**Background**

A warehouse operator stores pallets several deep on rails. Trucks can't enter the lanes. It needs a four-way pallet shuttle: a self-powered rail vehicle that runs under stored pallets, lifts one, carries it along the lane and changes to the cross aisle. The operator runs and repairs the machines itself.

**Goals**

- Carry 1,500 kg on a 1,200 x 1,000 mm pallet, 1,000 mm along the lane.
- Travel at 1.1 m/s empty and 0.7 m/s loaded.
- Lift or set down a pallet in 3 s; change direction with a pallet in 6 s.
- Work four hours between charges.
- Let worn wheels be changed without removing their axles.
- Let a dead shuttle with a raised pallet be drawn out of a lane without anyone climbing in.

**Constraints**

- Lane rails: webs 1,066 mm apart, with running ledges 45 mm wide.
- Stored pallets: undersides 170 mm above the ledges. Pass below with 10 mm to spare; carry 15 mm clear of the rack.
- Cross-aisle rails: inner edges 850 mm apart, tops level with the ledges. The lane wheels must clear them by 10 mm. The shuttle may arrive 5 mm off centre. There are no pallet supports in this aisle.
- Ledges are interrupted at crossings.
- Length: no more than the pallet's 1,000 mm.
- The rack's lift takes 1,900 kg, shuttle and pallet together.
- Charging contacts and printed position codes lie below the shuttle.
- Dry indoor warehouse with dust and pallet splinters.
- Emergency stop to IEC 60204-1, stop category 1.
- Volume: 200 a year.
- The maker is a small plate-working and machining shop. Its tumbler doesn't take long covers, and there will be no press tools or casting dies.

**Design reasoning**

**What the rack asks**

The rack's lift leaves 400 kg for the shuttle. Eight wheels then carry 1,900 x 9.81 / 8 = 2.33 kN each. Where a ledge is interrupted, another wheel may see about 5 kN, an estimate for a stiff chassis. Heights below are above the lane ledge.

**1. One lift does two jobs**

Eight lane wheels sit on the chassis. Eight aisle wheels sit on a frame that moves 35 mm up or down from its middle.

- Middle: the pallet bars are down at 155 mm, 15 mm below stored pallets.
- Up: the frame pushes the bars to 190 mm, so a pallet rides 20 mm clear.
- Down: the bars stay on the chassis. The aisle treads go from 18 mm above the ledge to 17 mm below it, so the lane wheels hang 17 mm clear.

Separate lifts for pallet and wheels would need a second drive in a body 155 mm high. Swivelling wheels would still have to leave one rail before turning to the other.

**2. Cranks, because their ends hold themselves**

Four cranks of 35 mm throw carry cam followers in hardened slots in the frame. At top and bottom they stand on dead centre, so the load asks no holding torque. Screw jacks would also hold, but would jam if they overran; these cranks can turn full circle.

Pallet, bars and frame weigh about 1,600 kg. At mid-stroke they ask 15.7 kN x 0.035 = 549 N m of the cranks. The 17:28 gears reduce that to 333 N m at the lift shaft, or some 390 N m with 15 % losses. A 750 W servo on a 300:1 reducer gives 2.4 x 300 x 0.7 = 504 N m, and its drive limits it to 500 N m. The reducer is rated at 350 N m and 560 N m peak, so the start of a full-load lift exceeds its continuous rating.

At 3,000 rpm a 90 degree crank stroke takes 2.5 s. A 30 mm tie shaft between two gear couplings keeps both ends in step.

**3. One travel motor for both directions**

The wheel sets never carry together, so one of two motors would always idle. One 1.5 kW servo drives a 13.5:1 cross-output gearbox. Chains drive all eight lane wheels. Two telescopic cardan shafts follow the frame, bending at most 17 degrees, and drive four aisle wheels. Both sets turn whenever the motor does.

- Speed: 3,000 / 13.5 = 222 rpm on a 106 mm wheel, or 1.23 m/s.
- Peak push: 179 N m / 0.053 m = 3.4 kN.
- Stopping 1,900 kg from 0.8 m/s in 0.7 s asks 2.2 kN. In the aisle the four driven wheels are all on one side and carry half the weight at rest, so they need a friction of at least 0.23, and more when they trail.

**4. Wheels that overhang but come off outward**

Each wheel is keyed to a live 25 mm axle and held by one M8 bolt. Its housing reaches out to the tread's inner edge, leaving 27 mm from tread middle to the first bearing, with 40 mm between bearings. That bearing carries 2.33 x (1 + 27/40) = 3.9 kN, so it is a double-row 3205; a 6205 sits behind.

Treads are polyurethane of 95 Shore A, 8 mm thick. Plain rubber is good for only about 1 kN at this size, an estimate. The aisle wheels have a 120 mm flange with a 5 mm cone, which draws them on to their rails. In the lanes, four rollers 1,062 mm across guide the shuttle between the webs.

**5. A chassis of plate and bars with ribs**

Side and end walls are 20 mm S355 on a 6 mm floor. The 94 x 10 mm bars overhang the end walls by 162 mm when down. If a pallet stands on 100 mm boards at its two ends, each bar end takes 3.68 kN at 113 mm from the wall. A bare bar would see 265 MPa, too close to the yield of 355 MPa for repeated loads. A 12 x 25 mm rib brings that to 115 MPa.

The cams stand 61 mm outside the middle of each end wall and twist it. The lid's screw lands therefore hang on thin leaves of its ledges, so the lid doesn't tie the walls together.

**6. Covers that close a moving seam**

The end fascias ride with the aisle wheels while the lid stays still. A 2 mm skirt on the bars stands in the 5 mm seam, 1.5 mm from each side, and overlaps both through the stroke.

**7. Power, stop and recovery**

The 48 V, 40 Ah pack holds 1.92 kWh, or 480 W for four hours. Rolling at an assumed 2 % and 0.8 m/s takes 1,900 x 9.81 x 0.02 x 0.8 = 298 W. Charging pads and a code reader look down through the floor.

The stop button works a two-channel relay: the drives brake at once, and after 1 s the relay removes torque and applies the brakes. A rescue socket lets 24 V from outside release either brake, and each end of the floor has a tow eye.

Leads to the frame roll in an upright loop of 38 mm radius, 9.5 times the thickest lead. Many other cables lie on the floor or cross guards over the shafts.

**How it is made at 200 a year**

- Walls and beams: laser-cut plate, then milled. Each end wall and each gear case has its bearing seats bored in one holding, and two idler pins line the pair up.
- Covers, guards and shelves: laser-cut and folded DC01. Fascias, side covers, skirts and the lid have their edges brushed, since they are too long for the tumbler; left sharp, the lid would cut the hands that grip it at every service.
- Axles and crank shafts: turned 42CrMo4 with ground seats.
- Lift gears: hobbed and case-hardened 16MnCr5 in milled aluminium cases, closed against dust.
- Treads: moulded on knurled, grooved steel cores.
- Bought: motors, reducers, bearings, chains, sprockets, cardan shafts, couplings, sensors and switchgear.

**Assembly and service**

1. Fit the travel gearbox and cross shaft to the floor.
2. Build each lift gearbox on its end wall; slide both in, joined by the tie shaft.
3. Add the travel motor, then the side walls with axles and chains.
4. Hang the beams on the cams and bolt in the ties.
5. Fit corner blocks, wheels, electrics and battery.
6. Close fascias and side covers; drop in the joined bars; fit ledges and lid.

Eight screws open the lid, and the battery lifts out once its leads and screws are off. One of its ears reaches 3 mm under a bar, so the pack is shifted sideways above the shaft guard on its way up. Lane wheels come off through the cover's arches. Aisle wheels need the fascia off, because their flanges are wider than its arches. Its two upper screws lie under the bars; with the shuttle on blocks and the frame down, 36 mm opens above them for an angled key.

**Check against the brief**

- Payload 1,500 kg: not shown yet. Fatigue of the rib welds, the beams at their wheel seats and the treads at 2.33 and 5 kN must be worked out; load test to come.
- Speed: 1.23 m/s available, met; loaded travel is set to 0.8 m/s, met.
- Lift 2.5 s and direction change 4.9 s: met by drive speed, with 0.5 and 1.1 s left for ramps; the reducer's short overload needs its maker's approval and an endurance test.
- Pallet clearances 15 and 20 mm, lane wheels 17 mm clear: met.
- Arrival 5 mm off centre: within the flange's 5 mm cone; to be tested.
- Ledge gaps at crossings with a full pallet: to be tested, once the operator has stated their length. One over 114 mm, the pitch of neighbouring wheels, would leave one end without support and need wheels set further apart.
- Charging contacts and codes below: pads and reader face them through the floor, met.
- Length 1,000 mm: met. Bars of 1,000 mm would leave nothing for their cutting tolerance, so they are cut to 998 mm; at the ±0.8 mm of ISO 2768-m they reach 998.8 mm at most.
- Width 1,062 mm between webs of 1,066 mm: met.
- Mass: 330 kg estimated, 1,830 kg with a pallet; met on that estimate, to be weighed.
- Four hours: not shown. The 298 W leave out up to 79 W on 24 V, drive losses and lifts; the operator's duty must be summed first, then tested.
- Dust and splinters: not met yet. The gear cases are closed and the skirts narrow the end seams to 1.5 mm, but the wheel arches and the gaps under raised bars are open. Chains and electrics need guards, still to be designed.
- Stop category 1: the circuit provides it; stopping on dusty aisle rails is to be tested, after a sum for the friction with the driven wheels trailing. A risk assessment must say if one button, on the far face, is enough.
- Wheel change: met, though aisle wheels need the shuttle on blocks and a fascia off.
- Recovery: missed. The tow eyes are at both ends, but the rescue socket is on one face only, and plugging it in deep inside a lane would need a pole tool that this design doesn't include. Before release, each fascia must get a rescue socket that a pole can plug into, and a pole tool must be made that brings 24 V to it and a hook to the tow eye, and be tried at the depth of the longest lane. Still to be worked out are a socket that guides the pole's plug in and needs no hand for its cap, the near socket's lead to the interface board, and a pole stiff enough for that depth, which the operator has yet to state.

Two more trade-offs remain. Changing an aisle wheel's housing means taking its beam off. If one end of the lift jams, the coupling keys see 500 N m / 0.015 m / (55 x 3 mm) = 200 MPa, under the 305 MPa yield of normalised C45; the couplings' maker has yet to confirm their hubs.

The model doesn't have the rescue sockets for a pole, the pole tool or the dust guards yet.

design.py (build123d, millimetres) builds the pieces and their assembly, and ends with product, the parts list, where each made piece names the folder of its shop programs. Its other words: bodies: what moves as one, the first standing still; joins: how the copies of a body hold; joints: a tree, each at 0 in the pose drawn; stops: copies that meet at the end of a range; loops: pins that close a linkage; couples: gears, screws, belts and cables; followers: pushed along until they touch; rolls: how it runs on the floor; cables: drawn only; order: each copy with the way it comes from, and how far; show: about six seconds of the product at work; along: threaded on before the wire is fixed; carries: the load of its use; yearly: how many are made in a year; spec: the ratings, loads, sizes and flows of such a product; drives: what moves each axis; tools: tool points with their payload; tolerances: datums, sizes and fits that matter, by piece. Part 1 of 4:

FILE: design.py
"""Four-way pallet shuttle. x runs across the lane, y along it, z up from the running ledge of the rail."""

import math

from build123d import *


# ---- Stock and fits
PLATE, FLOOR_T, SHEET, SHELF_T, BEND_R = 20, 6, 2, 3, 2
LEAD_IN = 0.5
EDGE_BREAK = 0.3  # cut edges that a hand meets: brushed on the covers, milled on bars, beams and side walls
# On the diameter: a slip fit, an inner ring (k5), one that only its fit keeps on (n5), a roller bearing or dowel in its seat (N7), a press fit.
SLIP, SEAT, FIRM, SNUG, TIGHT = 0.02, 0.01, 0.02, 0.03, 0.04
PITCH = {3: 0.5, 4: 0.7, 5: 0.8, 6: 1, 8: 1.25, 10: 1.5, 14: 2, 16: 1.5, 18: 1, 22: 1.5}  # M16, M18 and M22 are fine
CLEAR = {3: 3.4, 4: 4.5, 5: 5.5, 6: 6.6, 8: 9, 10: 11, 14: 16}
CAP_HEAD = {3: 5.5, 4: 7, 5: 8.5, 6: 10, 8: 13, 10: 16, 14: 21}  # ISO 4762
BUTTON_HEAD = {4: 7.6, 5: 9.5, 8: 14}  # ISO 7380
SUNK_HEAD = 2.24  # ISO 10642, in diameters
KEYS = {25: (8, 7, 4), 30: (8, 7, 4)}  # DIN 6885 by shaft: width, height, depth of the seat
BORE, BEARING_D, BEARING_W, RING_D = 25, 52, 15, 33.6  # bearings 6205-2RS and NJ 205
WHEEL_BEARING_W = 20.6
BEARING_SEAT = BEARING_D - 0.02  # M7
GROOVE_D, GROOVE_W, CLIP_T = 23.9, 1.3, 1.2  # DIN 471 for a 25 shaft

# ---- Wheels; sizes along an axle count outward from the face that carries its housing
WHEEL_D, CORE_D, TREAD_W, WHEEL_OUT = 106, 90, 34, 58
TREAD_FROM = WHEEL_OUT - TREAD_W
RIM_D, RIM_FROM, RIM_LEAD = 120, 16, 5  # guide flange of the aisle wheels; its cone draws a wheel on to its rail from 5 mm off
BOND_GROOVES, BOND_GROOVE = (34, 48), (4, 2)  # middles, width and depth: with a knurl they key a tread to its core
CAP_D, CAP_T, CAP_PCD = 86, 3, 76
HUB_FROM, HUB_TO, DISH_D, RECESS_D = 27, 48, 68, 66
HOUSING_D, HOUSING_IN, HOUSING_OUT, HOUSING_WAIST = 62, 34, 24, 46
FLANGE_D, FLANGE_AF, FLANGE_T, FLANGE_BOLT = 92, 70, 10, 27.5
COLLAR_D, WASHER_D, WASHER_T = 32, 34, 6
LANE_KEY = (-55.5, 25)  # middle and length of its seat, as for all keys
WHEEL_KEY, AISLE_KEY, SQUARE_KEY = (39.5, 24), (-52.5, 24), 20  # these seats run out, for a key with one square end: 75 MPa at the drive's peak
IDLE_END, LANE_END, AISLE_END, NECK_END, CARDAN_END = -38, -72, -61, -87, -115
NECK_D, CARDAN_HEX = 22, 19  # a cardan yoke is clamped on a hexagon, which bears 53 MPa at the drive's peak and has no backlash
CHAIN_PITCH, SPROCKET_TEETH, ROLLER_D, LINK_H, TOOTH_W, CHAIN_PIN = 12.7, 14, 8.5, 11.8, 7.2, (4.45, 17)  # ISO 606, 08B
SPROCKET_R = CHAIN_PITCH / 2 / math.sin(math.pi / SPROCKET_TEETH)
SPROCKET_HUB, LANE_SPROCKET, AISLE_SPROCKET = 41, 31, 20  # hub diameter and the two lengths
LANE_PITCHES, LINK_PITCHES, AISLE_PITCHES = 13, 9, 12  # a link chain drives each outer lane wheel from its neighbour
LANE_Z, AISLE_Z = WHEEL_D / 2, 71
LANE_INNER, LANE_OUTER = LANE_PITCHES * CHAIN_PITCH, (LANE_PITCHES + LINK_PITCHES) * CHAIN_PITCH
LINK_Y = (LANE_INNER + LANE_OUTER) / 2
AISLE_INNER = 252
AISLE_OUTER = AISLE_INNER + AISLE_PITCHES * CHAIN_PITCH
LANE_YS = (-LANE_OUTER, -LANE_INNER, LANE_INNER, LANE_OUTER)
AISLE_XS = (-AISLE_OUTER, -AISLE_INNER, AISLE_INNER, AISLE_OUTER)

# ---- Chassis
FLOOR_Z, WALL_TOP = 16, 144
SIDE_IN, END_IN = 449, 317
SIDE_OUT, END_OUT = SIDE_IN + PLATE, END_IN + PLATE
SIDE_MID, END_MID = SIDE_IN + PLATE / 2, END_IN + PLATE / 2
NOSE_Y, NOSE_TOP = 410, 95
CORNER_ZS, CORNER_PIN_Z, CORNER_PIN = (40, 85), 62, (10, 36)  # two screws and a spring pin ISO 8752, which takes the shear
END_FLOOR_XS, SIDE_FLOOR_YS, LEDGE_XS = (40, 222, 282, 420), (100, 221), (100, 310)
LEDGE_Y, LEDGE_BAY = 405, (60, 326, 376)  # a bay lets the crown of a beam rise
LEDGE_LEAF, LEDGE_SLOT = (4, 120), 8  # width and length of the leaves that carry the lid's screws, and the slot behind them
PASS_W, TIE_GAP = 26, 2.5  # slot for the cardan drive; room beside a tie
NOTCH_UNDERCUT, NOTCH_R = 20, 15  # the loaded, inboard corner of a tie's notch is undercut for a large radius
DUCT_Z, DUCT_D, DUCT_WALL, DUCT_L, DUCT_PLAY = 46, 20, 1.5, 80, 0.3  # a conduit takes the side sensors' leads, plugs and all, through the wall and between the strands of a link chain
CLIP_YS, CLIP_Z, CLIP_OUT, CLIP_EYE, CLIP_GAP = (LANE_INNER, LANE_OUTER), 106, 13, 10, 2.5  # they keep the sensor leads off the lane wheels
WAY_X, WAY_R, WAY_TOP = -107, 25, 26  # the arch by which cables pass under a gear case and its end wall
APRON_Y, APRON_XS = 376, (-130, -45)  # the floor goes on under the cables to a beam
TOW_X, TOW_Y, TOW_W, TOW_D = 43, 356, 40, 20  # an eye for a tow hook at each end
SHAFT_HOLE = 34  # the cross shaft draws out through it with its keys
UNIT_BOLTS, UNIT_T, UNIT_BODY, UNIT_DEPTH, UNIT_SET = 99, 16, 27, 35.8, 30.3  # flange bearing UCFL 205
SHOE_D, SHOE_L, SHOE_HUB, SHOE_COLLAR, SHOE_OFF, SHOE_Y, SHOE_SINK = 28, 58, 22, (26, 2), 4, 82, 9
SHOE_Z = LANE_Z + SPROCKET_R + LINK_H / 2 + SHOE_D / 2
SHOE_YS = {SHOE_Y: 4, LINK_Y: 3}  # place and number of holes: a shoe moves down a hole as its chain wears, to about 1.5 %
SHOE_HOLES = [(y + SHOE_OFF - 10 * (k % 2), SHOE_Z - 7 * k) for y, holes in SHOE_YS.items() for k in range(holes)]
WEAR_STRIP, WEAR_SCREW = (44, 520, 2), (12, 250)  # the slack strands of the lane chains slide on it; its screws lie beside them

# ---- Covers
LID_X, LID_Y, LID_Z, LID_LIP, LID_RIB_Y, LID_RIB = 344, 411, 152, 9, 312, 14  # a skirt lies in the seam between the lid and each fascia
LID_SCREW_XS, LID_SCREW_Y = (44, 338), 398
FASCIA_X, FASCIA_Y, FASCIA_LOW, FASCIA_TOP = 467.5, 442, 35, 141
SHOULDER, SHOULDER_ANGLE, FASCIA_BACK = 16, 30, 416
SHOULDER_Z = FASCIA_TOP - SHOULDER * math.tan(math.radians(SHOULDER_ANGLE))
TAB_X, TAB_Y, TAB_SCREW_X = 421, 376, 432
ARCH_R = 55
WINDOW_XS, WINDOW, WINDOW_Z = (-148, 0, 34, 148), (25, 10), 110
EYE_D, EYE_PITCH = 7, 22  # the two holes in the shoulder
POST_X, POST_Z, PANEL_POST_X = 183, 41, 75
NEAR_POST_XS, FAR_POST_XS = (-POST_X, POST_X), (-POST_X, -PANEL_POST_X, PANEL_POST_X, POST_X)  # two more posts take a blow on the stop button
STRIP_L, STRIP_H, STRIP_T, STRIP_LEAD = 272, 6, 3, (201, 127.5)
PANEL_XS, PANEL_Z, PANEL_D = (-75, -125, 125, 75), 72, 22  # stop button, power button, antenna and rescue socket on the far face
DECK_IN, DECK_OUT, DECK_Y, DECK_Z, DECK_BEVEL, DECK_SCREW_Y = 442, 526, 372, 120, 6, 326
EYEBOLT = (8, 16)  # the deck screws blank four threads for lifting eyes DIN 580
BAY_X, BAY_Y, WING_Y, WING_TOP = 518, 88, 109, 106  # the set-back middle of a side cover
DECK_SLOT_X, DECK_SLOT_Y, DECK_SLOT = 488, 70, (10, 52)
TONGUE_X, TONGUE_Y = 403, 314  # under the bars the decks go on over the chains
BLOCK_X, BLOCK_Y, BLOCK_LOW, BLOCK_TOP, BLOCK_BEVEL = 521, 444, 37, 115, 4
BLOCK_EYE_X, BLOCK_EYE_ZS, CONE_D, CONE_DEPTH, PUPIL_D = 496, (55, 93), 32, 8.5, 15
SQUARE, SQUARE_DEPTH, NICHE, NICHE_DEPTH, NICHE_Z, HOOD_T = (23, 27), 3, (37, 70), 32, 76, 1.5
BLOCK_SCREW_YS, BLOCK_SCREW_Z = (381, 398), 75
BARREL_D, BARREL_ROOM, BARREL_L, POCKET_BARREL_L = 18, 19, 85, 57  # M18 x 1 sensors; their tails stand out behind a block for a spanner and a lock nut
GUIDE_X, GUIDE_Y, GUIDE_D, GUIDE_W = 511, 392, 40, 12  # guide rollers

# ---- Bars
BAR_X, BAR_W, BAR_L, BAR_T, FACING_T = 393, 94, 998, 10, 1  # with its cutting tolerance a bar stays within the pallet's 1,000
# With its rib a lowered bar bears 115 MPa and sinks 0.6 at the lid's edge, if the whole pallet stands on its ends.
RIB_X, RIB_W, RIB_LOW, RIB_END, RIB_ROOM = 395.5, 12, 119, 412.5, (2, 6)  # room inboard, and outboard for the weld
# A skirt joins the ribs at each end and rises with them. It overlaps lid and fascia through the whole stroke, 1.5 from each.
SKIRT_X, SKIRT_LOW, SKIRT_TOP, SKIRT_FLANGE, SKIRT_SCREW_ZS = 418, 103, 146, (210, 10), (125, 137)
# A pin has 1 mm of play in a short bush: it takes up the places of the rest blocks, and a bar that tilts 3 degrees can't wedge.
PIN_X, PIN_Y, PIN_D, PIN_L, PIN_PLAY = 420, LANE_OUTER, 20, 54, 1
REST_X, REST_W, REST_LOW, REST_STEP, REST_SCREW_Z, REST_SCREW_Y, REST_SCREW_HOLE = 403, 48, 92, 439, 106, 15, 8.4
BUSH_D, BUSH_L, OVERTRAVEL = 26, 10, 1
KEEPER_Z, KEEPER_SLOT = 130.5, (8, 4)  # a screw in a slot of this width and depth keeps a pin in

# ---- Lift
THROW = 35
MODULE, PINION_TEETH, GEAR_TEETH, GEAR_W, GEAR_GAP, BACKLASH = 3, 17, 28, 25, 2, 0.2
ROW_ANGLE, CRANK_Z = 14, 72  # at this angle one pinion meshes with both idlers while the cranks lie level
PINION_TO_IDLER = MODULE * (PINION_TEETH + GEAR_TEETH) / 2
IDLER_X = PINION_TO_IDLER * math.cos(math.radians(ROW_ANGLE))
PINION_Z = CRANK_Z + PINION_TO_IDLER * math.sin(math.radians(ROW_ANGLE))
CRANK_X = IDLER_X + MODULE * GEAR_TEETH
CASE_X, CASE_LOW, CASE_TOP, CASE_T, CASE_SINK = 203, 20, 147, 48, 9
CASE_ROOM, CASE_LIP_D, PINION_ROOM, PINION_LIP_D = GEAR_W + 2 * GEAR_GAP, 44, 72, 54
CASE_FLOAT = 0.4  # the seats in a gear case are so much deeper than their bearings: each shaft has 0.1 to 0.7 of end float
CASE_SCREWS = [(x, z) for x in (-190, 0, 190) for z in (31, 133)]
CRANK_D, CRANK_BEARING_D, CRANK_BEARING_W, CRANK_LIP_D, CRANK_COLLAR = 30, 62, 16, 47, 37  # bearing NJ 206, lip seal G 37 x 47 x 4
SEAL_FROM, SEAL_W = CRANK_BEARING_W + 0.3, 4
ARM_FROM, ARM_T, ARM_HUB_R, ARM_END_R = 28.5, 33, 24, 17
ARM_KEY, GEAR_KEY = (44, 25), (-14, 22)
DOWEL_D, DOWEL_L, DOWEL_IN, IDLER_BUSH_L = 25, 55, 13, 28
# The two idler pins locate a gear case. Its seats for them are 25 E7 (H7 on the size drawn), and in case and wall each seat is bored within this zone of its place.
DOWEL_SEAT, DOWEL_ZONE = DOWEL_D + 0.04, 0.03
CAM_D, CAM_W, CAM_STUD, CAM_STUD_L, CAM_SHANK, CAM_LIFT = 35, 18, 16, 32.5, 15.5, 0.8  # cam follower KR 35
CAM_PLAY, SLOT_L = 0.3, 2 * THROW + 2  # the cranks can turn full circle, so an overrun meets nothing
INSERT_WALL, INSERT_EAR, INSERT_EAR_T, INSERT_SCREW = 5, 20, 4, (68, 12)
# The lift shaft: its keys bear 67 MPa at each coupling and 80 at the reducer in work, and 200 if one end takes all of the drive's 500 N m.
LIFT_D, TIE_SHAFT_L, PINION_END = 30, 166, -233  # it runs in a bearing 6206 in each gear case
REDUCER_KEY, COUPLING_KEY = (-106, 100), (-200, 63)
# The tie shaft floats between two gear couplings. Each bends 1 degree, so together they take 2.9 of offset between the gearboxes.
COUPLING_D, COUPLING_L, COUPLING_Y, COUPLING_SLEEVE, COUPLING_SET = 46, 134, 83.5, (68, 44), 48
GUARD, GUARD_LOW, GUARD_POST, GUARD_FEET = (86, 300), 72, 110, (32, 40)  # the channel that keeps the cables off the couplings
# Four M10 hold the reducer against the lift's torque: 10 kN each carry the peak by friction. The motor's screws bear only its own 2.4 N m.
REDUCER, REDUCER_FLANGE, REDUCER_BOLTS, REDUCER_NOSE, REDUCER_SLEEVE, LIFT_RATIO = 115, 12, (67, 48), 135, 45, 300
LIFT_MOTOR = (80, 165, 70, 90, 5)  # flange, length, pilot, bolt circle and screw of an 80 servo
REDUCER_Y = END_IN - CASE_T

# ---- Lifting frame
BEAM_OUT, BEAM_X, BEAM_LOW, BEAM_TOP = 400, 444, 30, 108
BEAM_IN, BEAM_MID = BEAM_OUT - PLATE, BEAM_OUT - PLATE / 2
CROWN_XS, CROWN_TOP = (64, 84, 302, 322), 113  # a beam is deeper over its cam windows and inner wheels
TIE, TIE_X, TIE_SCREW_Z, TIE_SCREW_PITCH = 35, 370, 123, 18
# One plain guide at each end takes the drive forces; the four cams set the frame level, and a beam may twist.
RAIL_X, RAIL_Z, RAIL_L, RAIL_W, RAIL_H, RAIL_SINK, RAIL_SCREWS, RAIL_HEAD = 64, 81, 124, 20, 25, 1.5, 70, 8
SLIDER, SLIDER_H, SLIDER_SCREWS, SIDE_PLAY, END_FLOAT = (40, 50), 35, 30, 0.2, 0.5
TAKE_UP, TAKE_UP_LEG, TAKE_UP_TOP, TAKE_UP_ZS, TAKE_UP_TRAVEL = (30, 34), 14, 72, (46, 64), 25  # a block lifts the lower strand of an aisle chain, to 1.6 % of wear
TAKE_UP_X = (AISLE_INNER + AISLE_OUTER) / 2
# The leads to a beam roll in an upright loop between two guides. Its radius stays the same through the stroke: 9.5 diameters of the thickest lead.
LOOP_X, LOOP_R, LOOP_LEAD, LOOP_TIE_Z, LOOP_BAND = -24, 38, 4, 60, 20
LOOP_GUIDE, LOOP_GUIDE_Z, LOOP_GUIDE_SCREW, CABLE_TIE = (22, 38, 48), 78, (13, 19), (4.8, 1.2)  # foot, web and height; width and thickness of a tie
GRIP_X, GRIP_Z, GRIP = -15, 42, (28, 12)  # the slot in a beam lets a plug through
LOOP_LEADS = {"antenna": (2.5, 8), "rescue": (3, 5), "trunk": (LOOP_LEAD, 1), "stop": (LOOP_LEAD, -3.5), "power button": (3, -7.5)}  # diameter, and place in the band
SHELF_Z, SHELF_X, SHELF_LEG, SHELF_SCREW, SHELF_RAMP, SHELF_WING = 104, 170, (42, 73), (20, 80), (18, 16), 14.5  # the ramp passes under a skirt
LEAD_HOLE, LEAD_SLIT = 8, 4  # a lead is laid into its hole from the edge of the shelf
SIDE_SHELF_Z, SIDE_SHELF_Y, SIDE_SHELF_LEG = 92, 100, 30
CELL, CELL_SCREWS, CELL_SCREW_BACK, PALLET_EYE = (31, 20, 11), 25.4, 6.5, (12, 36, 24)
SLANT_H, SLANT_FACE, SLANT_GAP, LENS_D = 15, 10, 2, 6  # the slant sensor's face lies along the shoulder of the fascia, a lens behind each hole
CELL_Y, SIDE_CELL_X, PALLET_SCREWS, SLANT_LEAD_X = 428, 504, 46, 65
BOX_W, BOX_H, BOX_END, BOX_FOOT, PORT_PITCH, BOX_X, BOX_Z = 18, 12, 15, 8, 16, -7, 61  # sensor distribution boxes
BEAM_PORTS = {"trunk": -45, "cell 1": 135, "lights": 90, "cell 2": 90, "cell 3": 45, "slant": 45, "cell 4": 0}  # the way that each angled plug points
ROD_X, ROD_Y, ROD_DISC, ROD_DISC_T, ROD_Z = -362, -284, 44, 8, 74  # the disc keeps the sensors 14.5 from the tie, over three times their range
PROBE_D, PROBE_L, PROBE_GAP, STAND_X, STAND_W = 12, 45, 2, -316, 40

# ---- Travel drive
GEARBOX_X, GEARBOX_Y, GEARBOX_TOP, GEARBOX_SCREWS = (85, 300), 50, 146, [(x, y) for x in (105, 280) for y in (-24, 24)]
SLEEVE_D, DRIVE_Z, MOTOR_X, MOTOR_Y, TRAVEL_RATIO = 40, 88, 142, 33, 13.5  # 41 mm behind the motor let it draw out of the gearbox
TRAVEL_MOTOR = (110, 195, 95, 130, 8)  # flange, length, pilot, bolt circle and screw of a 110 servo
MOTOR_FLANGE_T, MOTOR_SHAFT = 12, (19, 35)
CROSS_SHAFT_L, GEARBOX_KEY, TWIN_KEY = 1012, (192, 100), 40
YOKE_D, YOKE_L, YOKE_REACH, TRUNNION_D, SPLINE = 36, 28, 14, 8, 18
YOKE_SLIT, PINCH_SEAT, PINCH_OFF, PINCH_ZS = 1.5, 5, 13.5, (-36, -25)
BRIDGE_XS, BRIDGE_Y, BRIDGE_L, BRIDGE_Z = (230, 276, 295), -170, 140, 122  # the guard that carries the cables over the near cardan shaft
INNER_YOKE_Y, OUTER_YOKE_Y = GEARBOX_Y + 2, BEAM_OUT + NECK_END
INNER_PIVOT, OUTER_PIVOT = INNER_YOKE_Y + YOKE_L + YOKE_REACH, OUTER_YOKE_Y - YOKE_L - YOKE_REACH

# ---- Electrics
BATTERY, BATTERY_AT, TUNNEL = (286, 376, 128), (-188, 73), (44, 56)  # 13 litres; it straddles the cross shaft
EAR, EAR_T, HANDLE, HANDLE_Y = 18, 6, (112, 40, 8), 110
BATTERY_EARS = [(x, -(BATTERY[1] + EAR) / 2) for x in (-122, 122)] + [(side * (BATTERY[0] + EAR) / 2, 162) for side in (-1, 1)]
TRAY, TRAY_AT, TRAY_T, TRAY_SCREWS = (168, 190), (144, -152), 6, [(-74, -16), (74, -16)]
BOARD, BOARD_AT, BOARD_T, BOARD_POST = (100, 70), (116, -209), 1.6, 10
BOARD_HOLES = [(x, y) for x in (-46, 46) for y in (-31, 31)]
PLUGS = {"supply": (32, 27), "controller": (-14, 27), "drives": (37, 8), "rescue": (-38, 12), "lift brake": (-35, -27), "lights": (-20, -27), "safety relay": (-3, -27), "coil": (15, -27),
         "travel brake": (33, -27)}  # on the board
# Keyed round plugs by their thread, all of pitch 1: diameter, length outside the socket, and bore of the cable grip
ROUND_PLUGS, ANGLED_PLUG = {6: (8, 20, 2.7), 8: (9.5, 26, 5.2), 12: (15, 42, 6.2), 23: (26, 55, 12.2)}, (13, 22)  # height and length of the angled M8 plug's tail
SOCKET_RIM, SOCKET_DEPTH, STUD = 2, 7, (8, 10)
FOOT_T, FOOT_L = 3, 12
# Units with two feet: width, length over the feet and height; where they stand, and the way their length points.
SERVO_DRIVE, SERVO_DRIVE_AT = (45, 130, 66), [(320, -215, 90), (-145, -142, 180)]
CONTROLLER, CONTROLLER_AT = (56, 104, 46), (94, -110, 90)
SAFETY_RELAY, SAFETY_RELAY_AT = (28, 104, 56), (142, -110, 90)
CONVERTER, CONVERTER_AT = (32, 104, 56), (177, -110, 90)
PRECHARGE, PRECHARGE_AT = (26, 64, 28), (211, -130, 90)
CONTACTOR, CONTACTOR_AT = (46, 72, 62), (200, -210, 90)
ISOLATOR, ISOLATOR_AT, KNOB_D, KNOB_WELL = (54, 84, 70), (60, 205, 90), 42, (48, 18)  # the power button works it; its knob looks down through the floor and takes a padlock
FUSE, FUSE_AT = (30, 90, 32), (60, 100, 90)
CHARGER, CHARGER_AT, CHARGER_PADS = (50, 110, 22), (312, 240, 90), (36, 70)
READER, READER_AT, READER_EYE = (40, 64, 36), (0, 190, 0), 26  # it looks down at the codes on the rack
# Sockets stand on the tops of the units, open to a hand once the lid is off; those of a motor look out of the free end of its drive.
CONTROLLER_SOCKETS = {"antenna": (-18, 30), "far beam": (-18, 10), "left box": (-18, -10), "near beam": (-18, -30), "reader": (0, 30), "battery": (0, 10), "drive 2": (0, -10), "lights": (0, -30),
                      "right box": (18, 10), "drive 1": (18, -10), "board": (18, -30)}
RELAY_SOCKETS = {"stop": (0, 32), "drive 2": (0, 16), "drive 1": (0, 0), "mirror": (0, -16), "board": (0, -32)}
CONVERTER_SOCKETS, PRECHARGE_SOCKETS = {"output": (0, -28)}, {"coil in": (0, 9), "coil out": (0, -9)}
DRIVE_SOCKETS, MOTOR_SOCKETS = {"logic": (0, -8), "stop": (0, 14), "CAN": (0, 36)}, {"motor": (9, 22), "encoder": (-11, 46)}
SOCKET_THREADS = {"antenna": 6, "encoder": 12, "motor": 23}  # the others are M8
DRIVE_STUDS, CONVERTER_STUDS, CONTACTOR_STUDS, FUSE_STUDS = [(-11, -38), (11, -38)], [(0, 0), (0, 26)], [(0, -14), (0, 14)], [(0, -23), (0, 23)]
FLOOR_BOXES = {"right box": (360, -123, 7), "left box": (-360, -123, 10)}  # place, and number of ports
CLAMP, CLAMP_SCREW = (22, 6.4), 17.5  # cable clamps: opening and foot
CLAMP_AT = [(107, 130, 0), (-102, -235, 180)] + [(side * 376, y, 90 + side * 90) for side in (-1, 1) for y in (0, 150)]  # on the floor: place, and the way the foot points


# ======== Features
def both(values):
    return [s * v for v in values for s in (-1, 1)]


def square(a, b):
    return [(x, y) for x in (-a, a) for y in (-b, b)]


def facing(origin, normal, across=None):
    """A plane, or with .location a place, whose z is the normal."""
    return Plane(origin, x_dir=across or ((1, 0, 0) if abs(normal[2]) > 0.5 else (0, 0, 1)), z_dir=normal)


def outline(corners, plane=Plane.XY):
    """A closed sketch through (x, y) or (x, y, radius)."""
    with BuildSketch(plane) as sketch:
        Polygon(*[c[:2] for c in corners], align=None)
        for x, y, radius in (c for c in corners if len(c) > 2):
            fillet(sketch.vertices().sort_by_distance((x, y, 0))[0], radius)
    return sketch.sketch


def folded(corners, plane, t=SHEET):
    """The section of a bent strip: one face runs through the corners, the metal lies to its left."""
    points = [Vector(*c) for c in corners]
    ways = [(b - a).normalized() for a, b in zip(points, points[1:])]
    face, back = [], []
    for p, a, b in zip(points, [ways[0], *ways], [*ways, ways[-1]]):
        q = p + Vector(-a.Y - b.Y, a.X + b.X) * (t / (1 + a.dot(b)))
        radii = [()] * 2 if a == b else [(BEND_R + t,), (BEND_R,)][:: 1 if a.cross(b).Z > 0 else -1]
        face.append((p.X, p.Y, *radii[0]))
        back.append((q.X, q.Y, *radii[1]))
    return outline(face + back[::-1], plane)


def broken(profile):
    """A turned profile of (diameter, z) or (diameter, z, chamfer) as plain (radius, z) corners."""
    points, out = [Vector(p[0] / 2, p[1]) for p in profile], []
    for k, (p, given) in enumerate(zip(points, profile)):
        near = (points[k - 1], points[(k + 1) % len(points)])
        out += [p + (q - p).normalized() * given[2] for q in near] if len(given) > 2 else [p]
    return [(p.X, p.Y) for p in out]


def turn(profile, mode=Mode.ADD, plane=Plane.XY):
    """Revolves a profile about the normal of the plane."""
    section = Plane(plane.origin, x_dir=plane.x_dir, z_dir=-plane.y_dir)
    revolve(outline(broken(profile), section), Axis(plane.origin, plane.z_dir), mode=mode)


def tube(bore, outside, z0, z1, edge=0):
    return [(d, z, edge) if edge and d else (d, z) for d, z in ((bore, z0), (outside, z0), (outside, z1), (bore, z1))]


def block(x0, x1, y0, y1, z0, z1, mode=Mode.ADD):
    with Locations(((x0 + x1) / 2, (y0 + y1) / 2, (z0 + z1) / 2)):
        Box(abs(x1 - x0), abs(y1 - y0), abs(z1 - z0), mode=mode)


def drill(spots, normal, d, depth):
    """Holes from points on a face whose outward normal is given."""
    with Locations(*[facing(p, normal).location for p in spots]):
        Cylinder(d / 2, depth, align=(Align.CENTER, Align.CENTER, Align.MAX), mode=Mode.SUBTRACT)


def tap(spots, normal, d, depth):
    """Blind threads, with the core hole three pitches deeper."""
    drill(spots, normal, d, depth)
    drill(spots, normal, round(d - PITCH[d] + 0.01, 1), depth + 3 * PITCH[d])


def cone(spots, normal, mouth, d):
    """A 90 degree countersink or lead-in."""
    with Locations(*[facing(p, normal).location for p in spots]):
        Cone(d / 2, mouth / 2, (mouth - d) / 2, align=(Align.CENTER, Align.CENTER, Align.MAX), mode=Mode.SUBTRACT)


def countersink(spots, normal, d, depth):
    drill(spots, normal, CLEAR[d], depth)
    cone(spots, normal, SUNK_HEAD * d, CLEAR[d])


def seat(spots, normal, d, depth):
    """A bored seat with its lead-in."""
    drill(spots, normal, d, depth)
    cone(spots, normal, d + 2 * LEAD_IN, d)


def brush(cover):
    """Breaks the cut edges round both faces of a folded sheet."""
    is_skin = lambda face: not any(cover.is_inside(p - face.normal_at(p) * (SHEET + EDGE_BREAK), 1e-3) for p in (edge @ 0.5 for edge in face.edges()))
    rims = [edge for face in cover.faces().filter_by(is_skin) for edge in face.edges()]
    chamfer([edge for edge in rims if rims.count(edge) == 1], EDGE_BREAK)


def keyseat(shaft, middle, length):
    """The seat of a key on the +x side of a shaft along z."""
    width, height, depth = KEYS[shaft]
    with BuildSketch(facing((shaft / 2 - depth, 0, middle), (1, 0, 0))) as slot:
        SlotOverall(length, width)
    extrude(slot.sketch, height, mode=Mode.SUBTRACT)


def keyway_top(shaft):
    return shaft / 2 + KEYS[shaft][1] - KEYS[shaft][2] + 0.3


def keyway(shaft, z0, z1):
    block(0, keyway_top(shaft), -KEYS[shaft][0] / 2, KEYS[shaft][0] / 2, z0, z1, Mode.SUBTRACT)


def polar(radius, degrees):
    return radius * math.cos(math.radians(degrees)), radius * math.sin(math.radians(degrees))


def involute_teeth(count, z):
    """The section of a 20 degree spur gear with a tooth on +x."""
    pitch_r = MODULE * count / 2
    base, root, tip = pitch_r * math.cos(math.radians(20)), pitch_r - 1.25 * MODULE, pitch_r + MODULE
    involute = lambda r: math.tan(math.acos(base / r)) - math.acos(base / r)
    half = lambda r: math.degrees((math.pi * MODULE - BACKLASH) / 4 / pitch_r + involute(pitch_r) - involute(max(r, base)))
    radii = [base + (tip - base) * k / 4 for k in range(5)]
    with BuildSketch(Plane.XY.offset(z)) as gear:
        with BuildLine():
            for at in (360 * k / count for k in range(count)):
                for side in (-1, 1):
                    Line(polar(root, at + side * half(root)), polar(base, at + side * half(base)))
                    Spline(*[polar(r, at + side * half(r)) for r in radii])
                ThreePointArc(polar(tip, at - half(tip)), polar(tip, at), polar(tip, at + half(tip)))
                ThreePointArc(polar(root, at + half(root)), polar(root, at + 180 / count), polar(root, at + 360 / count - half(root)))
        make_face()
    return gear.sketch


UP, DOWN, RIGHT, LEFT, FAR, NEAR = (0, 0, 1), (0, 0, -1), (1, 0, 0), (-1, 0, 0), (0, 1, 0), (0, -1, 0)


# ======== Wheels
CAP_SCREWS = [polar(CAP_PCD / 2, a) for a in (45, 135, 225, 315)]
HOUSING_PROFILE = [
    (BEARING_SEAT, -HOUSING_IN, LEAD_IN), (HOUSING_D - 2 * SLIP, -HOUSING_IN, 1), (HOUSING_D - 2 * SLIP, 0), (FLANGE_D, 0), (FLANGE_D, FLANGE_T, LEAD_IN), (HOUSING_D, FLANGE_T),
    (HOUSING_D, HOUSING_OUT, LEAD_IN), (BEARING_SEAT, HOUSING_OUT, LEAD_IN), (BEARING_SEAT, HOUSING_OUT - WHEEL_BEARING_W), (HOUSING_WAIST, HOUSING_OUT - WHEEL_BEARING_W),
    (HOUSING_WAIST, BEARING_W - HOUSING_IN), (BEARING_SEAT, BEARING_W - HOUSING_IN)]
GROOVE_FLOOR = CORE_D - 2 * BOND_GROOVE[1]
GROOVE_SPANS = [(z - BOND_GROOVE[0] / 2, z + BOND_GROOVE[0] / 2) for z in BOND_GROOVES]
TREAD_SEAT = [(CORE_D, TREAD_FROM), *[p for z0, z1 in GROOVE_SPANS for p in ((CORE_D, z0), (GROOVE_FLOOR, z0), (GROOVE_FLOOR, z1), (CORE_D, z1))], (CORE_D, WHEEL_OUT)]
WASHER_PROFILE = [(CLEAR[8], 0), (WASHER_D, 0), (WASHER_D, WASHER_T, LEAD_IN), (CLEAR[8], WASHER_T, (SUNK_HEAD * 8 - CLEAR[8]) / 2)]


def core_profile(flanged):
    """The recess in its back clears the nose of the housing."""
    back = [(RECESS_D, RIM_FROM, LEAD_IN), (RIM_D, RIM_FROM, LEAD_IN), (RIM_D, TREAD_FROM - RIM_LEAD), (WHEEL_D, TREAD_FROM)] if flanged else [(RECESS_D, TREAD_FROM, LEAD_IN)]
    return [(BORE, HUB_FROM, LEAD_IN), (RECESS_D, HUB_FROM), *back, *TREAD_SEAT, (CAP_D, WHEEL_OUT, 0.3), (CAP_D, WHEEL_OUT - CAP_T),
            (DISH_D, WHEEL_OUT - CAP_T), (DISH_D, HUB_TO), (BORE, HUB_TO, LEAD_IN)]


def axle_profile(end):
    """A live stub axle; only the one that reaches the cardan shaft has a neck."""
    journal, tail, wheel = BORE + SEAT, BORE - SLIP, HUB_TO - 1
    stub = [(tail, end, 1)] if end != CARDAN_END else [(NECK_D, end, 1), (NECK_D, AISLE_END), (tail, AISLE_END, 1)]
    return [(0, end), *stub, (tail, -HOUSING_IN - GROOVE_W), (GROOVE_D, -HOUSING_IN - GROOVE_W), (GROOVE_D, -HOUSING_IN), (journal, -HOUSING_IN),
            (journal, HOUSING_OUT), (COLLAR_D, HOUSING_OUT), (COLLAR_D, HUB_FROM), (tail, HUB_FROM), (tail, wheel, 1), (0, wheel)]


def make_bearing_housing():
    with BuildPart() as housing:
        turn(HOUSING_PROFILE)
        Box(FLANGE_AF, FLANGE_AF, 4 * HOUSING_IN, mode=Mode.INTERSECT)
        drill([(x, y, FLANGE_T) for x, y in square(FLANGE_BOLT, FLANGE_BOLT)], UP, 6, FLANGE_T)
    return housing.part


def wheel_core(flanged):
    with BuildPart() as core:
        turn(core_profile(flanged))
        keyway(BORE, HUB_FROM, HUB_TO)
        tap([(x, y, WHEEL_OUT - CAP_T) for x, y in CAP_SCREWS], UP, 3, 7)
    return core.part


def make_lane_wheel_core():
    return wheel_core(False)


def make_aisle_wheel_core():
    return wheel_core(True)


def tread(flanged):
    """On an aisle wheel it is cast against the flange."""
    with BuildPart() as part:
        turn([(WHEEL_D, TREAD_FROM) if flanged else (WHEEL_D, TREAD_FROM, 1), (WHEEL_D, WHEEL_OUT, 1), *TREAD_SEAT[::-1]])
    return part.part


def make_tread():
    return tread(False)


def make_aisle_tread():
    return tread(True)


def make_wheel_cap():
    with BuildPart() as cap:
        with BuildSketch():
            Circle(CAP_D / 2 - 0.3)
        extrude(amount=CAP_T)
        countersink([(x, y, CAP_T) for x, y in CAP_SCREWS], UP, 3, CAP_T)
    return cap.part


def make_wheel_washer():
    """Clamps the hub of a wheel against the collar of its axle."""
    with BuildPart() as washer:
        turn(WASHER_PROFILE)
    return washer.part


def axle(end, *seats):
    with BuildPart() as part:
        turn(axle_profile(end))
        tap([(0, 0, HUB_TO - 1)], UP, 8, 21)
        for shaft, key in ((BORE, WHEEL_KEY), *seats):
            keyseat(shaft, *key)
    return part.part


def make_idle_axle():
    return axle(IDLE_END)


def make_lane_axle():
    return axle(LANE_END, (BORE, LANE_KEY))


def make_aisle_axle():
    return axle(AISLE_END, (BORE, AISLE_KEY))


def make_cardan_axle():
    with BuildPart() as part:
        add(axle(CARDAN_END, (BORE, AISLE_KEY)))
        with BuildSketch(Plane.XY.offset(CARDAN_END)):
            Circle(NECK_D)
            RegularPolygon((CARDAN_HEX - SLIP) / 2, 6, major_radius=False, mode=Mode.SUBTRACT)
        extrude(amount=NECK_END - CARDAN_END, mode=Mode.SUBTRACT)
    return part.part


# ======== Chassis. Walls and beams lie flat: their y is the height in the vehicle, their z the thickness.
SPROCKET_X = SIDE_OUT + LANE_KEY[0]
FLOOR_SCREWS = [(x, y) for y in both([END_MID]) for x in both(END_FLOOR_XS)] + [(x, y) for x in both([SIDE_MID]) for y in both(SIDE_FLOOR_YS)] + GEARBOX_SCREWS
BATTERY_FEET = [(BATTERY_AT[0] + x, BATTERY_AT[1] + y) for x, y in BATTERY_EARS]
STAND_FEET = [(STAND_X + 16, ROD_Y + y) for y in both([11])]
GUARD_POSTS, BRIDGE_FEET = square(*GUARD_FEET), [(BRIDGE_XS[2] - 7, BRIDGE_Y + y) for y in both([BRIDGE_L / 2 - 15])]
WEAR_HOLES = list(zip(both(WEAR_SCREW[:1]), both(WEAR_SCREW[1:])))
WEAR_SCREWS = [(x + u, y) for x in both([SPROCKET_X]) for u, y in WEAR_HOLES]
CLAMP_FEET = [(x + u, y + v) for x, y, way in CLAMP_AT for u, v in [polar(CLAMP_SCREW, way)]]
TRAY_FEET = [(TRAY_AT[0] + x, TRAY_AT[1] + y) for x, y in TRAY_SCREWS]


def feet(size, x=0, y=0, way=90):
    return [(x + u, y + v) for reach in both([(size[1] - FOOT_L) / 2]) for u, v in [polar(reach, way)]]


def ports(count):
    """The places of the ports along a distribution box."""
    return [PORT_PITCH * (k - (count - 1) / 2) for k in range(count)]


def box_feet(count):
    return both([ports(count)[-1] + BOX_END - BOX_FOOT / 2])


FLOOR_UNITS = [(READER, READER_AT), *[(SERVO_DRIVE, at) for at in SERVO_DRIVE_AT], (ISOLATOR, ISOLATOR_AT), (FUSE, FUSE_AT), (CHARGER, CHARGER_AT)]
TRAY_UNITS = [(CONTROLLER, CONTROLLER_AT), (SAFETY_RELAY, SAFETY_RELAY_AT), (CONVERTER, CONVERTER_AT), (PRECHARGE, PRECHARGE_AT), (CONTACTOR, CONTACTOR_AT)]
FLOOR_UNIT_FEET, TRAY_UNIT_FEET = ([p for size, at in units for p in feet(size, *at)] for units in (FLOOR_UNITS, TRAY_UNITS))
FLOOR_BOX_FEET = [(x, y + v) for x, y, count in FLOOR_BOXES.values() for v in box_feet(count)]
BEAM_BOX_FEET = [(BOX_X + u, BOX_Z) for u in box_feet(len(BEAM_PORTS))]
BOARD_FEET = [(BOARD_AT[0] + x, BOARD_AT[1] + y) for x, y in BOARD_HOLES]


def make_floor_plate():
    tongue = lambda x0, x1, radius: [(x0, -END_OUT, 3), (x0, -APRON_Y, radius), (x1, -APRON_Y, radius), (x1, -END_OUT, 3)]
    near = [(-SIDE_OUT, -END_OUT, 2), *tongue(*APRON_XS, 3), *tongue(TOW_X - TOW_W / 2, TOW_X + TOW_W / 2, 15), (SIDE_OUT, -END_OUT, 2)]
    with BuildPart() as floor:
        with BuildSketch():
            add(outline(near + [(-x, -y, radius) for x, y, radius in near]))
            with Locations(CHARGER_AT[:2]):
                RectangleRounded(CHARGER_PADS[0] + 2, CHARGER_PADS[1] + 2, 3, mode=Mode.SUBTRACT)
            with Locations(READER_AT[:2]):
                Circle(READER_EYE / 2 + 1, mode=Mode.SUBTRACT)
            with Locations(ISOLATOR_AT[:2]):
                Circle(KNOB_WELL[0] / 2, mode=Mode.SUBTRACT)
            with Locations((TOW_X, -TOW_Y), (-TOW_X, TOW_Y)):
                Circle(TOW_D / 2, mode=Mode.SUBTRACT)
        extrude(amount=FLOOR_T)
        countersink([(x, y, 0) for x, y in FLOOR_SCREWS], DOWN, 6, FLOOR_T)
        drill([(x, y, 0) for x, y in BATTERY_FEET], DOWN, 6, FLOOR_T)
        drill([(x, y, 0) for x, y in STAND_FEET + TRAY_FEET + GUARD_POSTS + BRIDGE_FEET], DOWN, 5, FLOOR_T)
        drill([(x, y, 0) for x, y in FLOOR_UNIT_FEET + FLOOR_BOX_FEET + CLAMP_FEET + WEAR_SCREWS], DOWN, 4, FLOOR_T)
    return floor.part


def make_wear_strip():
    width, length, thickness = WEAR_STRIP
    with BuildPart() as strip:
        with BuildSketch():
            RectangleRounded(width, length, 3)
        extrude(amount=thickness)
        drill([(x, y, 0) for x, y in WEAR_HOLES], DOWN, CLEAR[4], thickness)
    return strip.part


def make_conduit():
    with BuildPart() as conduit:
        turn(tube(DUCT_D - 2 * DUCT_WALL, DUCT_D, -DUCT_L, 0))
    return conduit.part


def housing_holes(centres, height):
    """Seats and screw holes of the bearing housings in a wall or beam."""
    seat([(c, height, PLATE) for c in centres], UP, HOUSING_D, PLATE)
    drill([(c + u, height + v, PLATE) for c in centres for u, v in square(FLANGE_BOLT, FLANGE_BOLT)], UP, CLEAR[6], PLATE)


def mirrored(half):
    return half + [(-c[0], *c[1:]) for c in half[::-1]]


def make_side_wall():
    top = DECK_Z - SHEET
    with BuildPart() as wall:
        extrude(outline(mirrored([(DECK_Y, FLOOR_Z), (DECK_Y, BLOCK_LOW, 3), (NOSE_Y, BLOCK_LOW, 3), (NOSE_Y, NOSE_TOP, 3), (DECK_Y, NOSE_TOP, 3), (DECK_Y, top)])), PLATE, dir=UP)
        housing_holes(LANE_YS, LANE_Z)
        drill([(0, LANE_Z, PLATE)], UP, SHAFT_HOLE, PLATE)
        drill([(y, DUCT_Z, PLATE) for y in both([LINK_Y])], UP, DUCT_D + DUCT_PLAY, PLATE)
        drill([(y, LANE_Z, PLATE) for y in both([UNIT_BOLTS / 2])], UP, 14, PLATE)
        drill([(y, z, PLATE) for y in both([END_MID]) for z in CORNER_ZS], UP, CLEAR[10], PLATE)
        drill([(y, CORNER_PIN_Z, PLATE) for y in both([END_MID])], UP, CORNER_PIN[0], PLATE)
        drill([(y + u, REST_SCREW_Z, PLATE) for y in (-PIN_Y, 0, PIN_Y) for u in both([REST_SCREW_Y])], UP, REST_SCREW_HOLE, PLATE)
        drill([(y, CLIP_Z, PLATE) for y in both(CLIP_YS)], UP, 4, PLATE)
        drill([(side * y, z, PLATE) for y, z in SHOE_HOLES for side in (-1, 1)], UP, 6, PLATE)
        drill([(y, BLOCK_SCREW_Z, PLATE) for y in both(BLOCK_SCREW_YS)], UP, 6, PLATE)
        tap([(y, FLOOR_Z, PLATE / 2) for y in both(SIDE_FLOOR_YS)], NEAR, 6, 16)
        tap([(y, top, PLATE / 2) for y in both([DECK_SCREW_Y])], FAR, *EYEBOLT)
    return wall.part


GEAR_CENTRES = [(x, CRANK_Z) for x in both([IDLER_X, CRANK_X])]
RAIL_HOLES = [(RAIL_X, RAIL_Z + v) for v in both([RAIL_SCREWS / 2])]
RAIL_GROOVE = RAIL_W + 0.05
RIB_NOTCH = (RIB_X - RIB_W / 2 - RIB_ROOM[0], RIB_X + RIB_W / 2 + RIB_ROOM[1])
LOOP_GUIDE_XS = [LOOP_X + u for u in both([LOOP_R + LOOP_LEAD / 2])]  # the faces that the leads roll on: fixed, then moving
WALL_GUIDE_HOLES, BEAM_GUIDE_HOLES = ([(x + side * LOOP_GUIDE_SCREW[0], LOOP_GUIDE_Z + v) for v in both(LOOP_GUIDE_SCREW[1:])] for x, side in zip(LOOP_GUIDE_XS, (-1, 1)))


def cable_way(z, depth):
    drill([(WAY_X, WAY_TOP - WAY_R, z)], UP, 2 * WAY_R, depth)


def make_end_wall():
    """Its face z = 0 closes the gear case, and its milled foot stands it square. A lowered bar and its rib both lie on it."""
    gap0, gap1, gap_low, low = TIE_X - TIE / 2 - TIE_GAP, TIE_X + TIE / 2 + TIE_GAP, WALL_TOP - TIE - THROW - 2, DECK_Z - SHEET - 1
    with BuildPart() as wall:
        notches = [(RIB_NOTCH[1], WALL_TOP), (RIB_NOTCH[1], RIB_LOW, 3), (gap1, RIB_LOW), (gap1, gap_low, 3), (gap0 - NOTCH_UNDERCUT, gap_low, NOTCH_R), (gap0, WALL_TOP)]
        extrude(outline(mirrored([(SIDE_IN, FLOOR_Z), (SIDE_IN, low), (REST_STEP, low, 3), (REST_STEP, WALL_TOP), *notches])), PLATE, dir=UP)
        with BuildSketch():
            with Locations(*[(x, AISLE_Z) for x in both([AISLE_INNER])]):
                SlotCenterToCenter(2 * THROW - 2, PASS_W, rotation=90)
        extrude(amount=PLATE, mode=Mode.SUBTRACT)
        cranks = [(x, CRANK_Z, 0) for x in both([CRANK_X])]
        seat(cranks, DOWN, CRANK_BEARING_D - SNUG, CRANK_BEARING_W)
        seat([(x, CRANK_Z, PLATE) for x in both([CRANK_X])], UP, CRANK_LIP_D, PLATE)
        seat([(0, PINION_Z, 0)], DOWN, BEARING_SEAT, BEARING_W)
        drill([(0, PINION_Z, 0)], DOWN, CASE_LIP_D, PLATE)
        seat([(x, CRANK_Z, 0) for x in both([IDLER_X])], DOWN, DOWEL_D - SNUG, DOWEL_IN)
        drill([(x, z, 0) for x, z in CASE_SCREWS], DOWN, 8, PLATE)
        drill([(x, z, 0) for x, z in RAIL_HOLES], DOWN, 6, PLATE)
        block(RAIL_X - RAIL_GROOVE / 2, RAIL_X + RAIL_GROOVE / 2, FLOOR_Z, WALL_TOP, PLATE - RAIL_SINK, PLATE, Mode.SUBTRACT)
        cable_way(PLATE, PLATE)
        tap([(x, z, PLATE) for x, z in WALL_GUIDE_HOLES], UP, 4, 8)
        tap([(x, FLOOR_Z, PLATE / 2) for x in both(END_FLOOR_XS)], NEAR, 6, 16)
        tap([(x, WALL_TOP, PLATE / 2) for x in both(LEDGE_XS)], FAR, 6, 16)
        for way in (LEFT, RIGHT):
            tap([(way[0] * SIDE_IN, z, PLATE / 2) for z in CORNER_ZS], way, 10, 23)
            drill([(way[0] * SIDE_IN, CORNER_PIN_Z, PLATE / 2)], way, CORNER_PIN[0], CORNER_PIN[1] - PLATE + 2)
    return wall.part


def make_lid_ledge():
    """The lands of the lid's screws hang on leaves, which give as the end wall twists under its cranks."""
    (x0, x1, bay), (leaf_w, leaf_l) = LEDGE_BAY, LEDGE_LEAF
    with BuildPart() as ledge:
        extrude(outline(mirrored([(LID_X, END_IN, 2), (LID_X, LEDGE_Y, 2), (x1, LEDGE_Y, 2), (x1, bay, 3), (x0, bay, 3), (x0, LEDGE_Y, 2)])), FLOOR_T, dir=UP)
        with BuildSketch():
            with Locations((0, bay - leaf_w - LEDGE_SLOT / 2)):
                SlotOverall(2 * (x0 + leaf_l), LEDGE_SLOT)
                with Locations(*[(x, 0) for x in both([x1])]):
                    SlotOverall(2 * leaf_l, LEDGE_SLOT)
        extrude(amount=FLOOR_T, mode=Mode.SUBTRACT)
        countersink([(x, END_MID, FLOOR_T) for x in both(LEDGE_XS)], UP, 6, FLOOR_T)
        drill([(x, LID_SCREW_Y, FLOOR_T) for x in both(LID_SCREW_XS)], UP, 3, FLOOR_T)
    return ledge.part


SHOE_END = SHOE_L - SHOE_COLLAR[1]
SHOE_HUB_PROFILE = [(0, 0), (SHOE_HUB, 0, LEAD_IN), (SHOE_HUB, SHOE_END), (SHOE_COLLAR[0], SHOE_END), (SHOE_COLLAR[0], SHOE_L, LEAD_IN), (0, SHOE_L)]
SHOE_PROFILE = tube(SHOE_HUB - 2 * TIGHT, SHOE_D, 1, SHOE_END, LEAD_IN)

def make_tensioner_hub():
    """Turned about its off-centre screw, it presses its shoe on the upper strand of a chain; its collar keeps the shoe on."""
    with BuildPart() as hub:
        turn(SHOE_HUB_PROFILE)
        drill([(0, SHOE_OFF, SHOE_L)], UP, CLEAR[6], SHOE_L)
        drill([(0, SHOE_OFF, SHOE_L)], UP, CAP_HEAD[6] + 1, SHOE_SINK)
    return hub.part


def make_tensioner_shoe():
    with BuildPart() as shoe:
        turn(SHOE_PROFILE)
    return shoe.part


def shaft_profile(d, length):
    return tube(0, d, -length / 2, length / 2, 1)


CROSS_KEYS = [(SPROCKET_X, TWIN_KEY), (-SPROCKET_X, TWIN_KEY), GEARBOX_KEY]
TIE_KEYS = [(y, COUPLING_KEY[1]) for y in both([2 * COUPLING_Y - END_IN - COUPLING_KEY[0]])]


def keyed_shaft(d, length, keys):
    with BuildPart() as shaft:
        turn(shaft_profile(d, length))
        for key in keys:
            keyseat(d, *key)
    return shaft.part


def make_cross_shaft():
    return keyed_shaft(BORE, CROSS_SHAFT_L, CROSS_KEYS)


def make_tie_shaft():
    return keyed_shaft(LIFT_D, TIE_SHAFT_L, TIE_KEYS)


# ======== Lift gearboxes; z counts outward from the inner face of the end wall
CASE_BEARING, PINION_BEARING = -CASE_ROOM - BEARING_W, -CASE_ROOM - CRANK_BEARING_W
CRANK_PROFILE = [
    (0, CASE_BEARING), (BORE + FIRM, CASE_BEARING, 1), (BORE + FIRM, -CASE_ROOM), (CRANK_D + SEAT, -CASE_ROOM, LEAD_IN), (CRANK_D + SEAT, CRANK_BEARING_W), (CRANK_COLLAR, CRANK_BEARING_W, LEAD_IN), (CRANK_COLLAR, ARM_FROM),
    (CRANK_D + TIGHT, ARM_FROM), (CRANK_D + TIGHT, ARM_FROM + ARM_T - 1, 1), (0, ARM_FROM + ARM_T - 1)]
GEAR_BORE = CRANK_D + SEAT - TIGHT
REDUCER_HOLES = [(x, PINION_Z + v) for x, v in square(*REDUCER_BOLTS)]


def pinion_profile(under_teeth):
    low = GEAR_GAP - CASE_ROOM
    return [(0, PINION_END), (LIFT_D - SLIP, PINION_END, 1), (LIFT_D - SLIP, PINION_BEARING - 2), (LIFT_D + SEAT, PINION_BEARING - 2), (LIFT_D + SEAT, -CASE_ROOM), (CRANK_COLLAR, -CASE_ROOM), (CRANK_COLLAR, low),
            (under_teeth, low), (under_teeth, -GEAR_GAP), (COLLAR_D, -GEAR_GAP), (COLLAR_D, 0), (BORE + SEAT, 0), (BORE + SEAT, BEARING_W + 1, 1), (0, BEARING_W + 1)]


def make_gear_case():
    with BuildPart() as case:
        with BuildSketch():
            with Locations((0, (CASE_LOW + CASE_TOP) / 2)):
                Rectangle(2 * CASE_X, CASE_TOP - CASE_LOW)
        extrude(amount=-CASE_T)
        with BuildSketch() as room:
            with Locations(*GEAR_CENTRES):
                Circle(MODULE * (GEAR_TEETH / 2 + 1) + GEAR_GAP)
            with Locations((0, PINION_Z)):
                Circle(PINION_ROOM / 2)
            fillet(room.vertices().filter_by(lambda v: abs(v.X) < CRANK_X and abs(v.Y - CRANK_Z) > 1 and abs(v.Y - PINION_Z) > 1), 3)
        extrude(amount=-CASE_ROOM, mode=Mode.SUBTRACT)
        cranks, pinion = [(x, CRANK_Z, -CASE_ROOM) for x in both([CRANK_X])], [(0, PINION_Z, -CASE_ROOM)]
        seat(cranks, UP, BEARING_D, BEARING_W + CASE_FLOAT)
        drill(cranks, UP, CASE_LIP_D, BEARING_W + 1.5)
        seat(pinion, UP, CRANK_BEARING_D, CRANK_BEARING_W + CASE_FLOAT)
        drill(pinion, UP, PINION_LIP_D, CASE_T)
        cable_way(0, CASE_T)
        seat([(x, CRANK_Z, -CASE_ROOM) for x in both([IDLER_X])], UP, DOWEL_SEAT, DOWEL_IN + 1)
        drill([(x, z, -CASE_T) for x, z in CASE_SCREWS], DOWN, CLEAR[8], CASE_T)
        drill([(x, z, -CASE_T) for x, z in CASE_SCREWS], DOWN, CAP_HEAD[8] + 1, CASE_SINK)
        tap([(x, z, -CASE_T) for x, z in REDUCER_HOLES], DOWN, 10, 16)
    return case.part


def make_pinion_shaft():
    with BuildPart() as shaft:
        turn(pinion_profile(MODULE * (PINION_TEETH - 3)))
        extrude(involute_teeth(PINION_TEETH, -GEAR_GAP), -GEAR_W)
        keyseat(LIFT_D, *REDUCER_KEY)
        keyseat(LIFT_D, *COUPLING_KEY)
    return shaft.part


def gear(hub):
    with BuildPart() as wheel:
        extrude(involute_teeth(GEAR_TEETH, -GEAR_GAP), -GEAR_W)
        if hub:
            turn(tube(0, CRANK_COLLAR + 3, -GEAR_GAP, 0))
            keyway(CRANK_D, -CASE_ROOM, 0)
        seat([(0, 0, 0 if hub else -GEAR_GAP)], UP, GEAR_BORE, CASE_ROOM)
        cone([(0, 0, -GEAR_GAP - GEAR_W)], DOWN, GEAR_BORE + 2 * LEAD_IN, GEAR_BORE)
    return wheel.part


def make_crank_gear():
    return gear(True)


def make_idler_gear():
    return gear(False)


def make_crank_shaft():
    with BuildPart() as shaft:
        turn(CRANK_PROFILE)
        keyseat(CRANK_D, *ARM_KEY)
        keyseat(CRANK_D, *GEAR_KEY)
    return shaft.part


def make_crank_arm():
    lean = math.degrees(math.acos((ARM_HUB_R - ARM_END_R) / THROW))
    hub, end = polar(ARM_HUB_R, 180 - lean), polar(ARM_END_R, 180 - lean)
    with BuildPart() as arm:
        with BuildSketch():
            Circle(ARM_HUB_R)
            with Locations((-THROW, 0)):
                Circle(ARM_END_R)
            Polygon(hub, (end[0] - THROW, end[1]), (end[0] - THROW, -end[1]), (hub[0], -hub[1]), align=None)
        extrude(amount=ARM_T)
        seat([(0, 0, 0)], DOWN, CRANK_D, ARM_T)
        keyway(CRANK_D, 0, ARM_T)
        drill([(-THROW, 0, ARM_T)], UP, CAM_STUD, ARM_T)
        seat([(-THROW, 0, ARM_T)], UP, CAM_STUD + SLIP, CAM_SHANK)
    return arm.part


# ======== Lifting frame
SLOT_XS = both([CRANK_X])
INSERT_H = CAM_D + CAM_PLAY + 2 * INSERT_WALL
TIE_HOLES = [(x + u, TIE_SCREW_Z) for x in both([TIE_X]) for u in both([TIE_SCREW_PITCH / 2])]
SLIDER_HOLES = [(RAIL_X, RAIL_Z + v) for v in both([SLIDER_SCREWS / 2])]
SLIDER_BACK = BEAM_IN - (END_OUT - RAIL_SINK + RAIL_H) - END_FLOAT


def make_beam():
    """Both beams are one piece turned about, so each has a slot for the chain's take-up at either end."""
    horn, step = TIE_X - TIE / 2 - TIE_GAP, FASCIA_TOP - SHEET
    crown = [(x, z, 10) for x, z in zip(CROWN_XS[::-1], (BEAM_TOP, CROWN_TOP, CROWN_TOP, BEAM_TOP))]
    notch = [(RIB_NOTCH[1], WALL_TOP), (RIB_NOTCH[1], RIB_LOW - 3, 3), (RIB_NOTCH[0], RIB_LOW - 3, 3), (RIB_NOTCH[0], WALL_TOP)]
    with BuildPart() as beam:
        extrude(outline(mirrored([(BEAM_X, BEAM_LOW, 6), (BEAM_X, step), (TAB_X - 2, step), (TAB_X - 2, WALL_TOP), *notch, (horn, WALL_TOP), (horn, BEAM_TOP, 4), *crown])), PLATE, dir=UP)
        housing_holes(AISLE_XS, AISLE_Z)
        with BuildSketch():
            with Locations(*[(x, CRANK_Z) for x in SLOT_XS]):
                SlotCenterToCenter(SLOT_L, INSERT_H + 0.1)
            with Locations(*[(x, (sum(TAKE_UP_ZS) + TAKE_UP_TRAVEL) / 2) for x in both([TAKE_UP_X])]):
                SlotCenterToCenter(TAKE_UP_ZS[1] - TAKE_UP_ZS[0] + TAKE_UP_TRAVEL, CLEAR[8], rotation=90)
            with Locations((GRIP_X, GRIP_Z)):
                SlotOverall(*GRIP)
        extrude(amount=PLATE, mode=Mode.SUBTRACT)
        drill([(x, CRANK_Z + v, PLATE) for x in both([CRANK_X - INSERT_SCREW[0]]) for v in both([INSERT_SCREW[1]])], UP, 6, PLATE)
        drill([(x, z, PLATE) for x, z in TIE_HOLES], UP, CLEAR[10], PLATE)
        drill([(x, z, PLATE) for x, z in SLIDER_HOLES], UP, CLEAR[6], PLATE)
        drill([(x, SHELF_SCREW[1], PLATE) for x in both([SHELF_SCREW[0]])], UP, 5, PLATE)
        drill([(x, POST_Z, PLATE) for x in FAR_POST_XS] + [(x, z, PLATE) for x, z in BEAM_BOX_FEET + BEAM_GUIDE_HOLES], UP, 4, PLATE)
        tap([(x, step, PLATE / 2) for x in both([TAB_SCREW_X])], FAR, 4, 9)
    return beam.part


def make_slot_insert():
    """The hardened track of a cam follower; its ear lies on the outer face of the beam."""
    half = (SLOT_L + INSERT_H) / 2
    with BuildPart() as insert:
        with BuildSketch():
            SlotCenterToCenter(SLOT_L, INSERT_H)
        extrude(amount=-PLATE)
        extrude(outline([(-half, -INSERT_H / 2, 6), (half + INSERT_EAR, -INSERT_H / 2, 6), (half + INSERT_EAR, INSERT_H / 2, 6), (-half, INSERT_H / 2, 6)]), INSERT_EAR_T, dir=UP)
        with BuildSketch():
            SlotCenterToCenter(SLOT_L, CAM_D + CAM_PLAY)
        extrude(amount=PLATE, both=True, mode=Mode.SUBTRACT)
        drill([(INSERT_SCREW[0], v, INSERT_EAR_T) for v in both([INSERT_SCREW[1]])], UP, CLEAR[6], INSERT_EAR_T)
    return insert.part


def make_tie():
    with BuildPart() as tie:
        block(-TIE / 2, TIE / 2, -BEAM_IN, BEAM_IN, -TIE, 0)
        for way in (NEAR, FAR):
            tap([(u, way[1] * BEAM_IN, TIE_SCREW_Z - WALL_TOP) for u in both([TIE_SCREW_PITCH / 2])], way, 10, 23)
        tap([(ROD_X + TIE_X, ROD_Y, -TIE)], DOWN, 8, 15)
    return tie.part
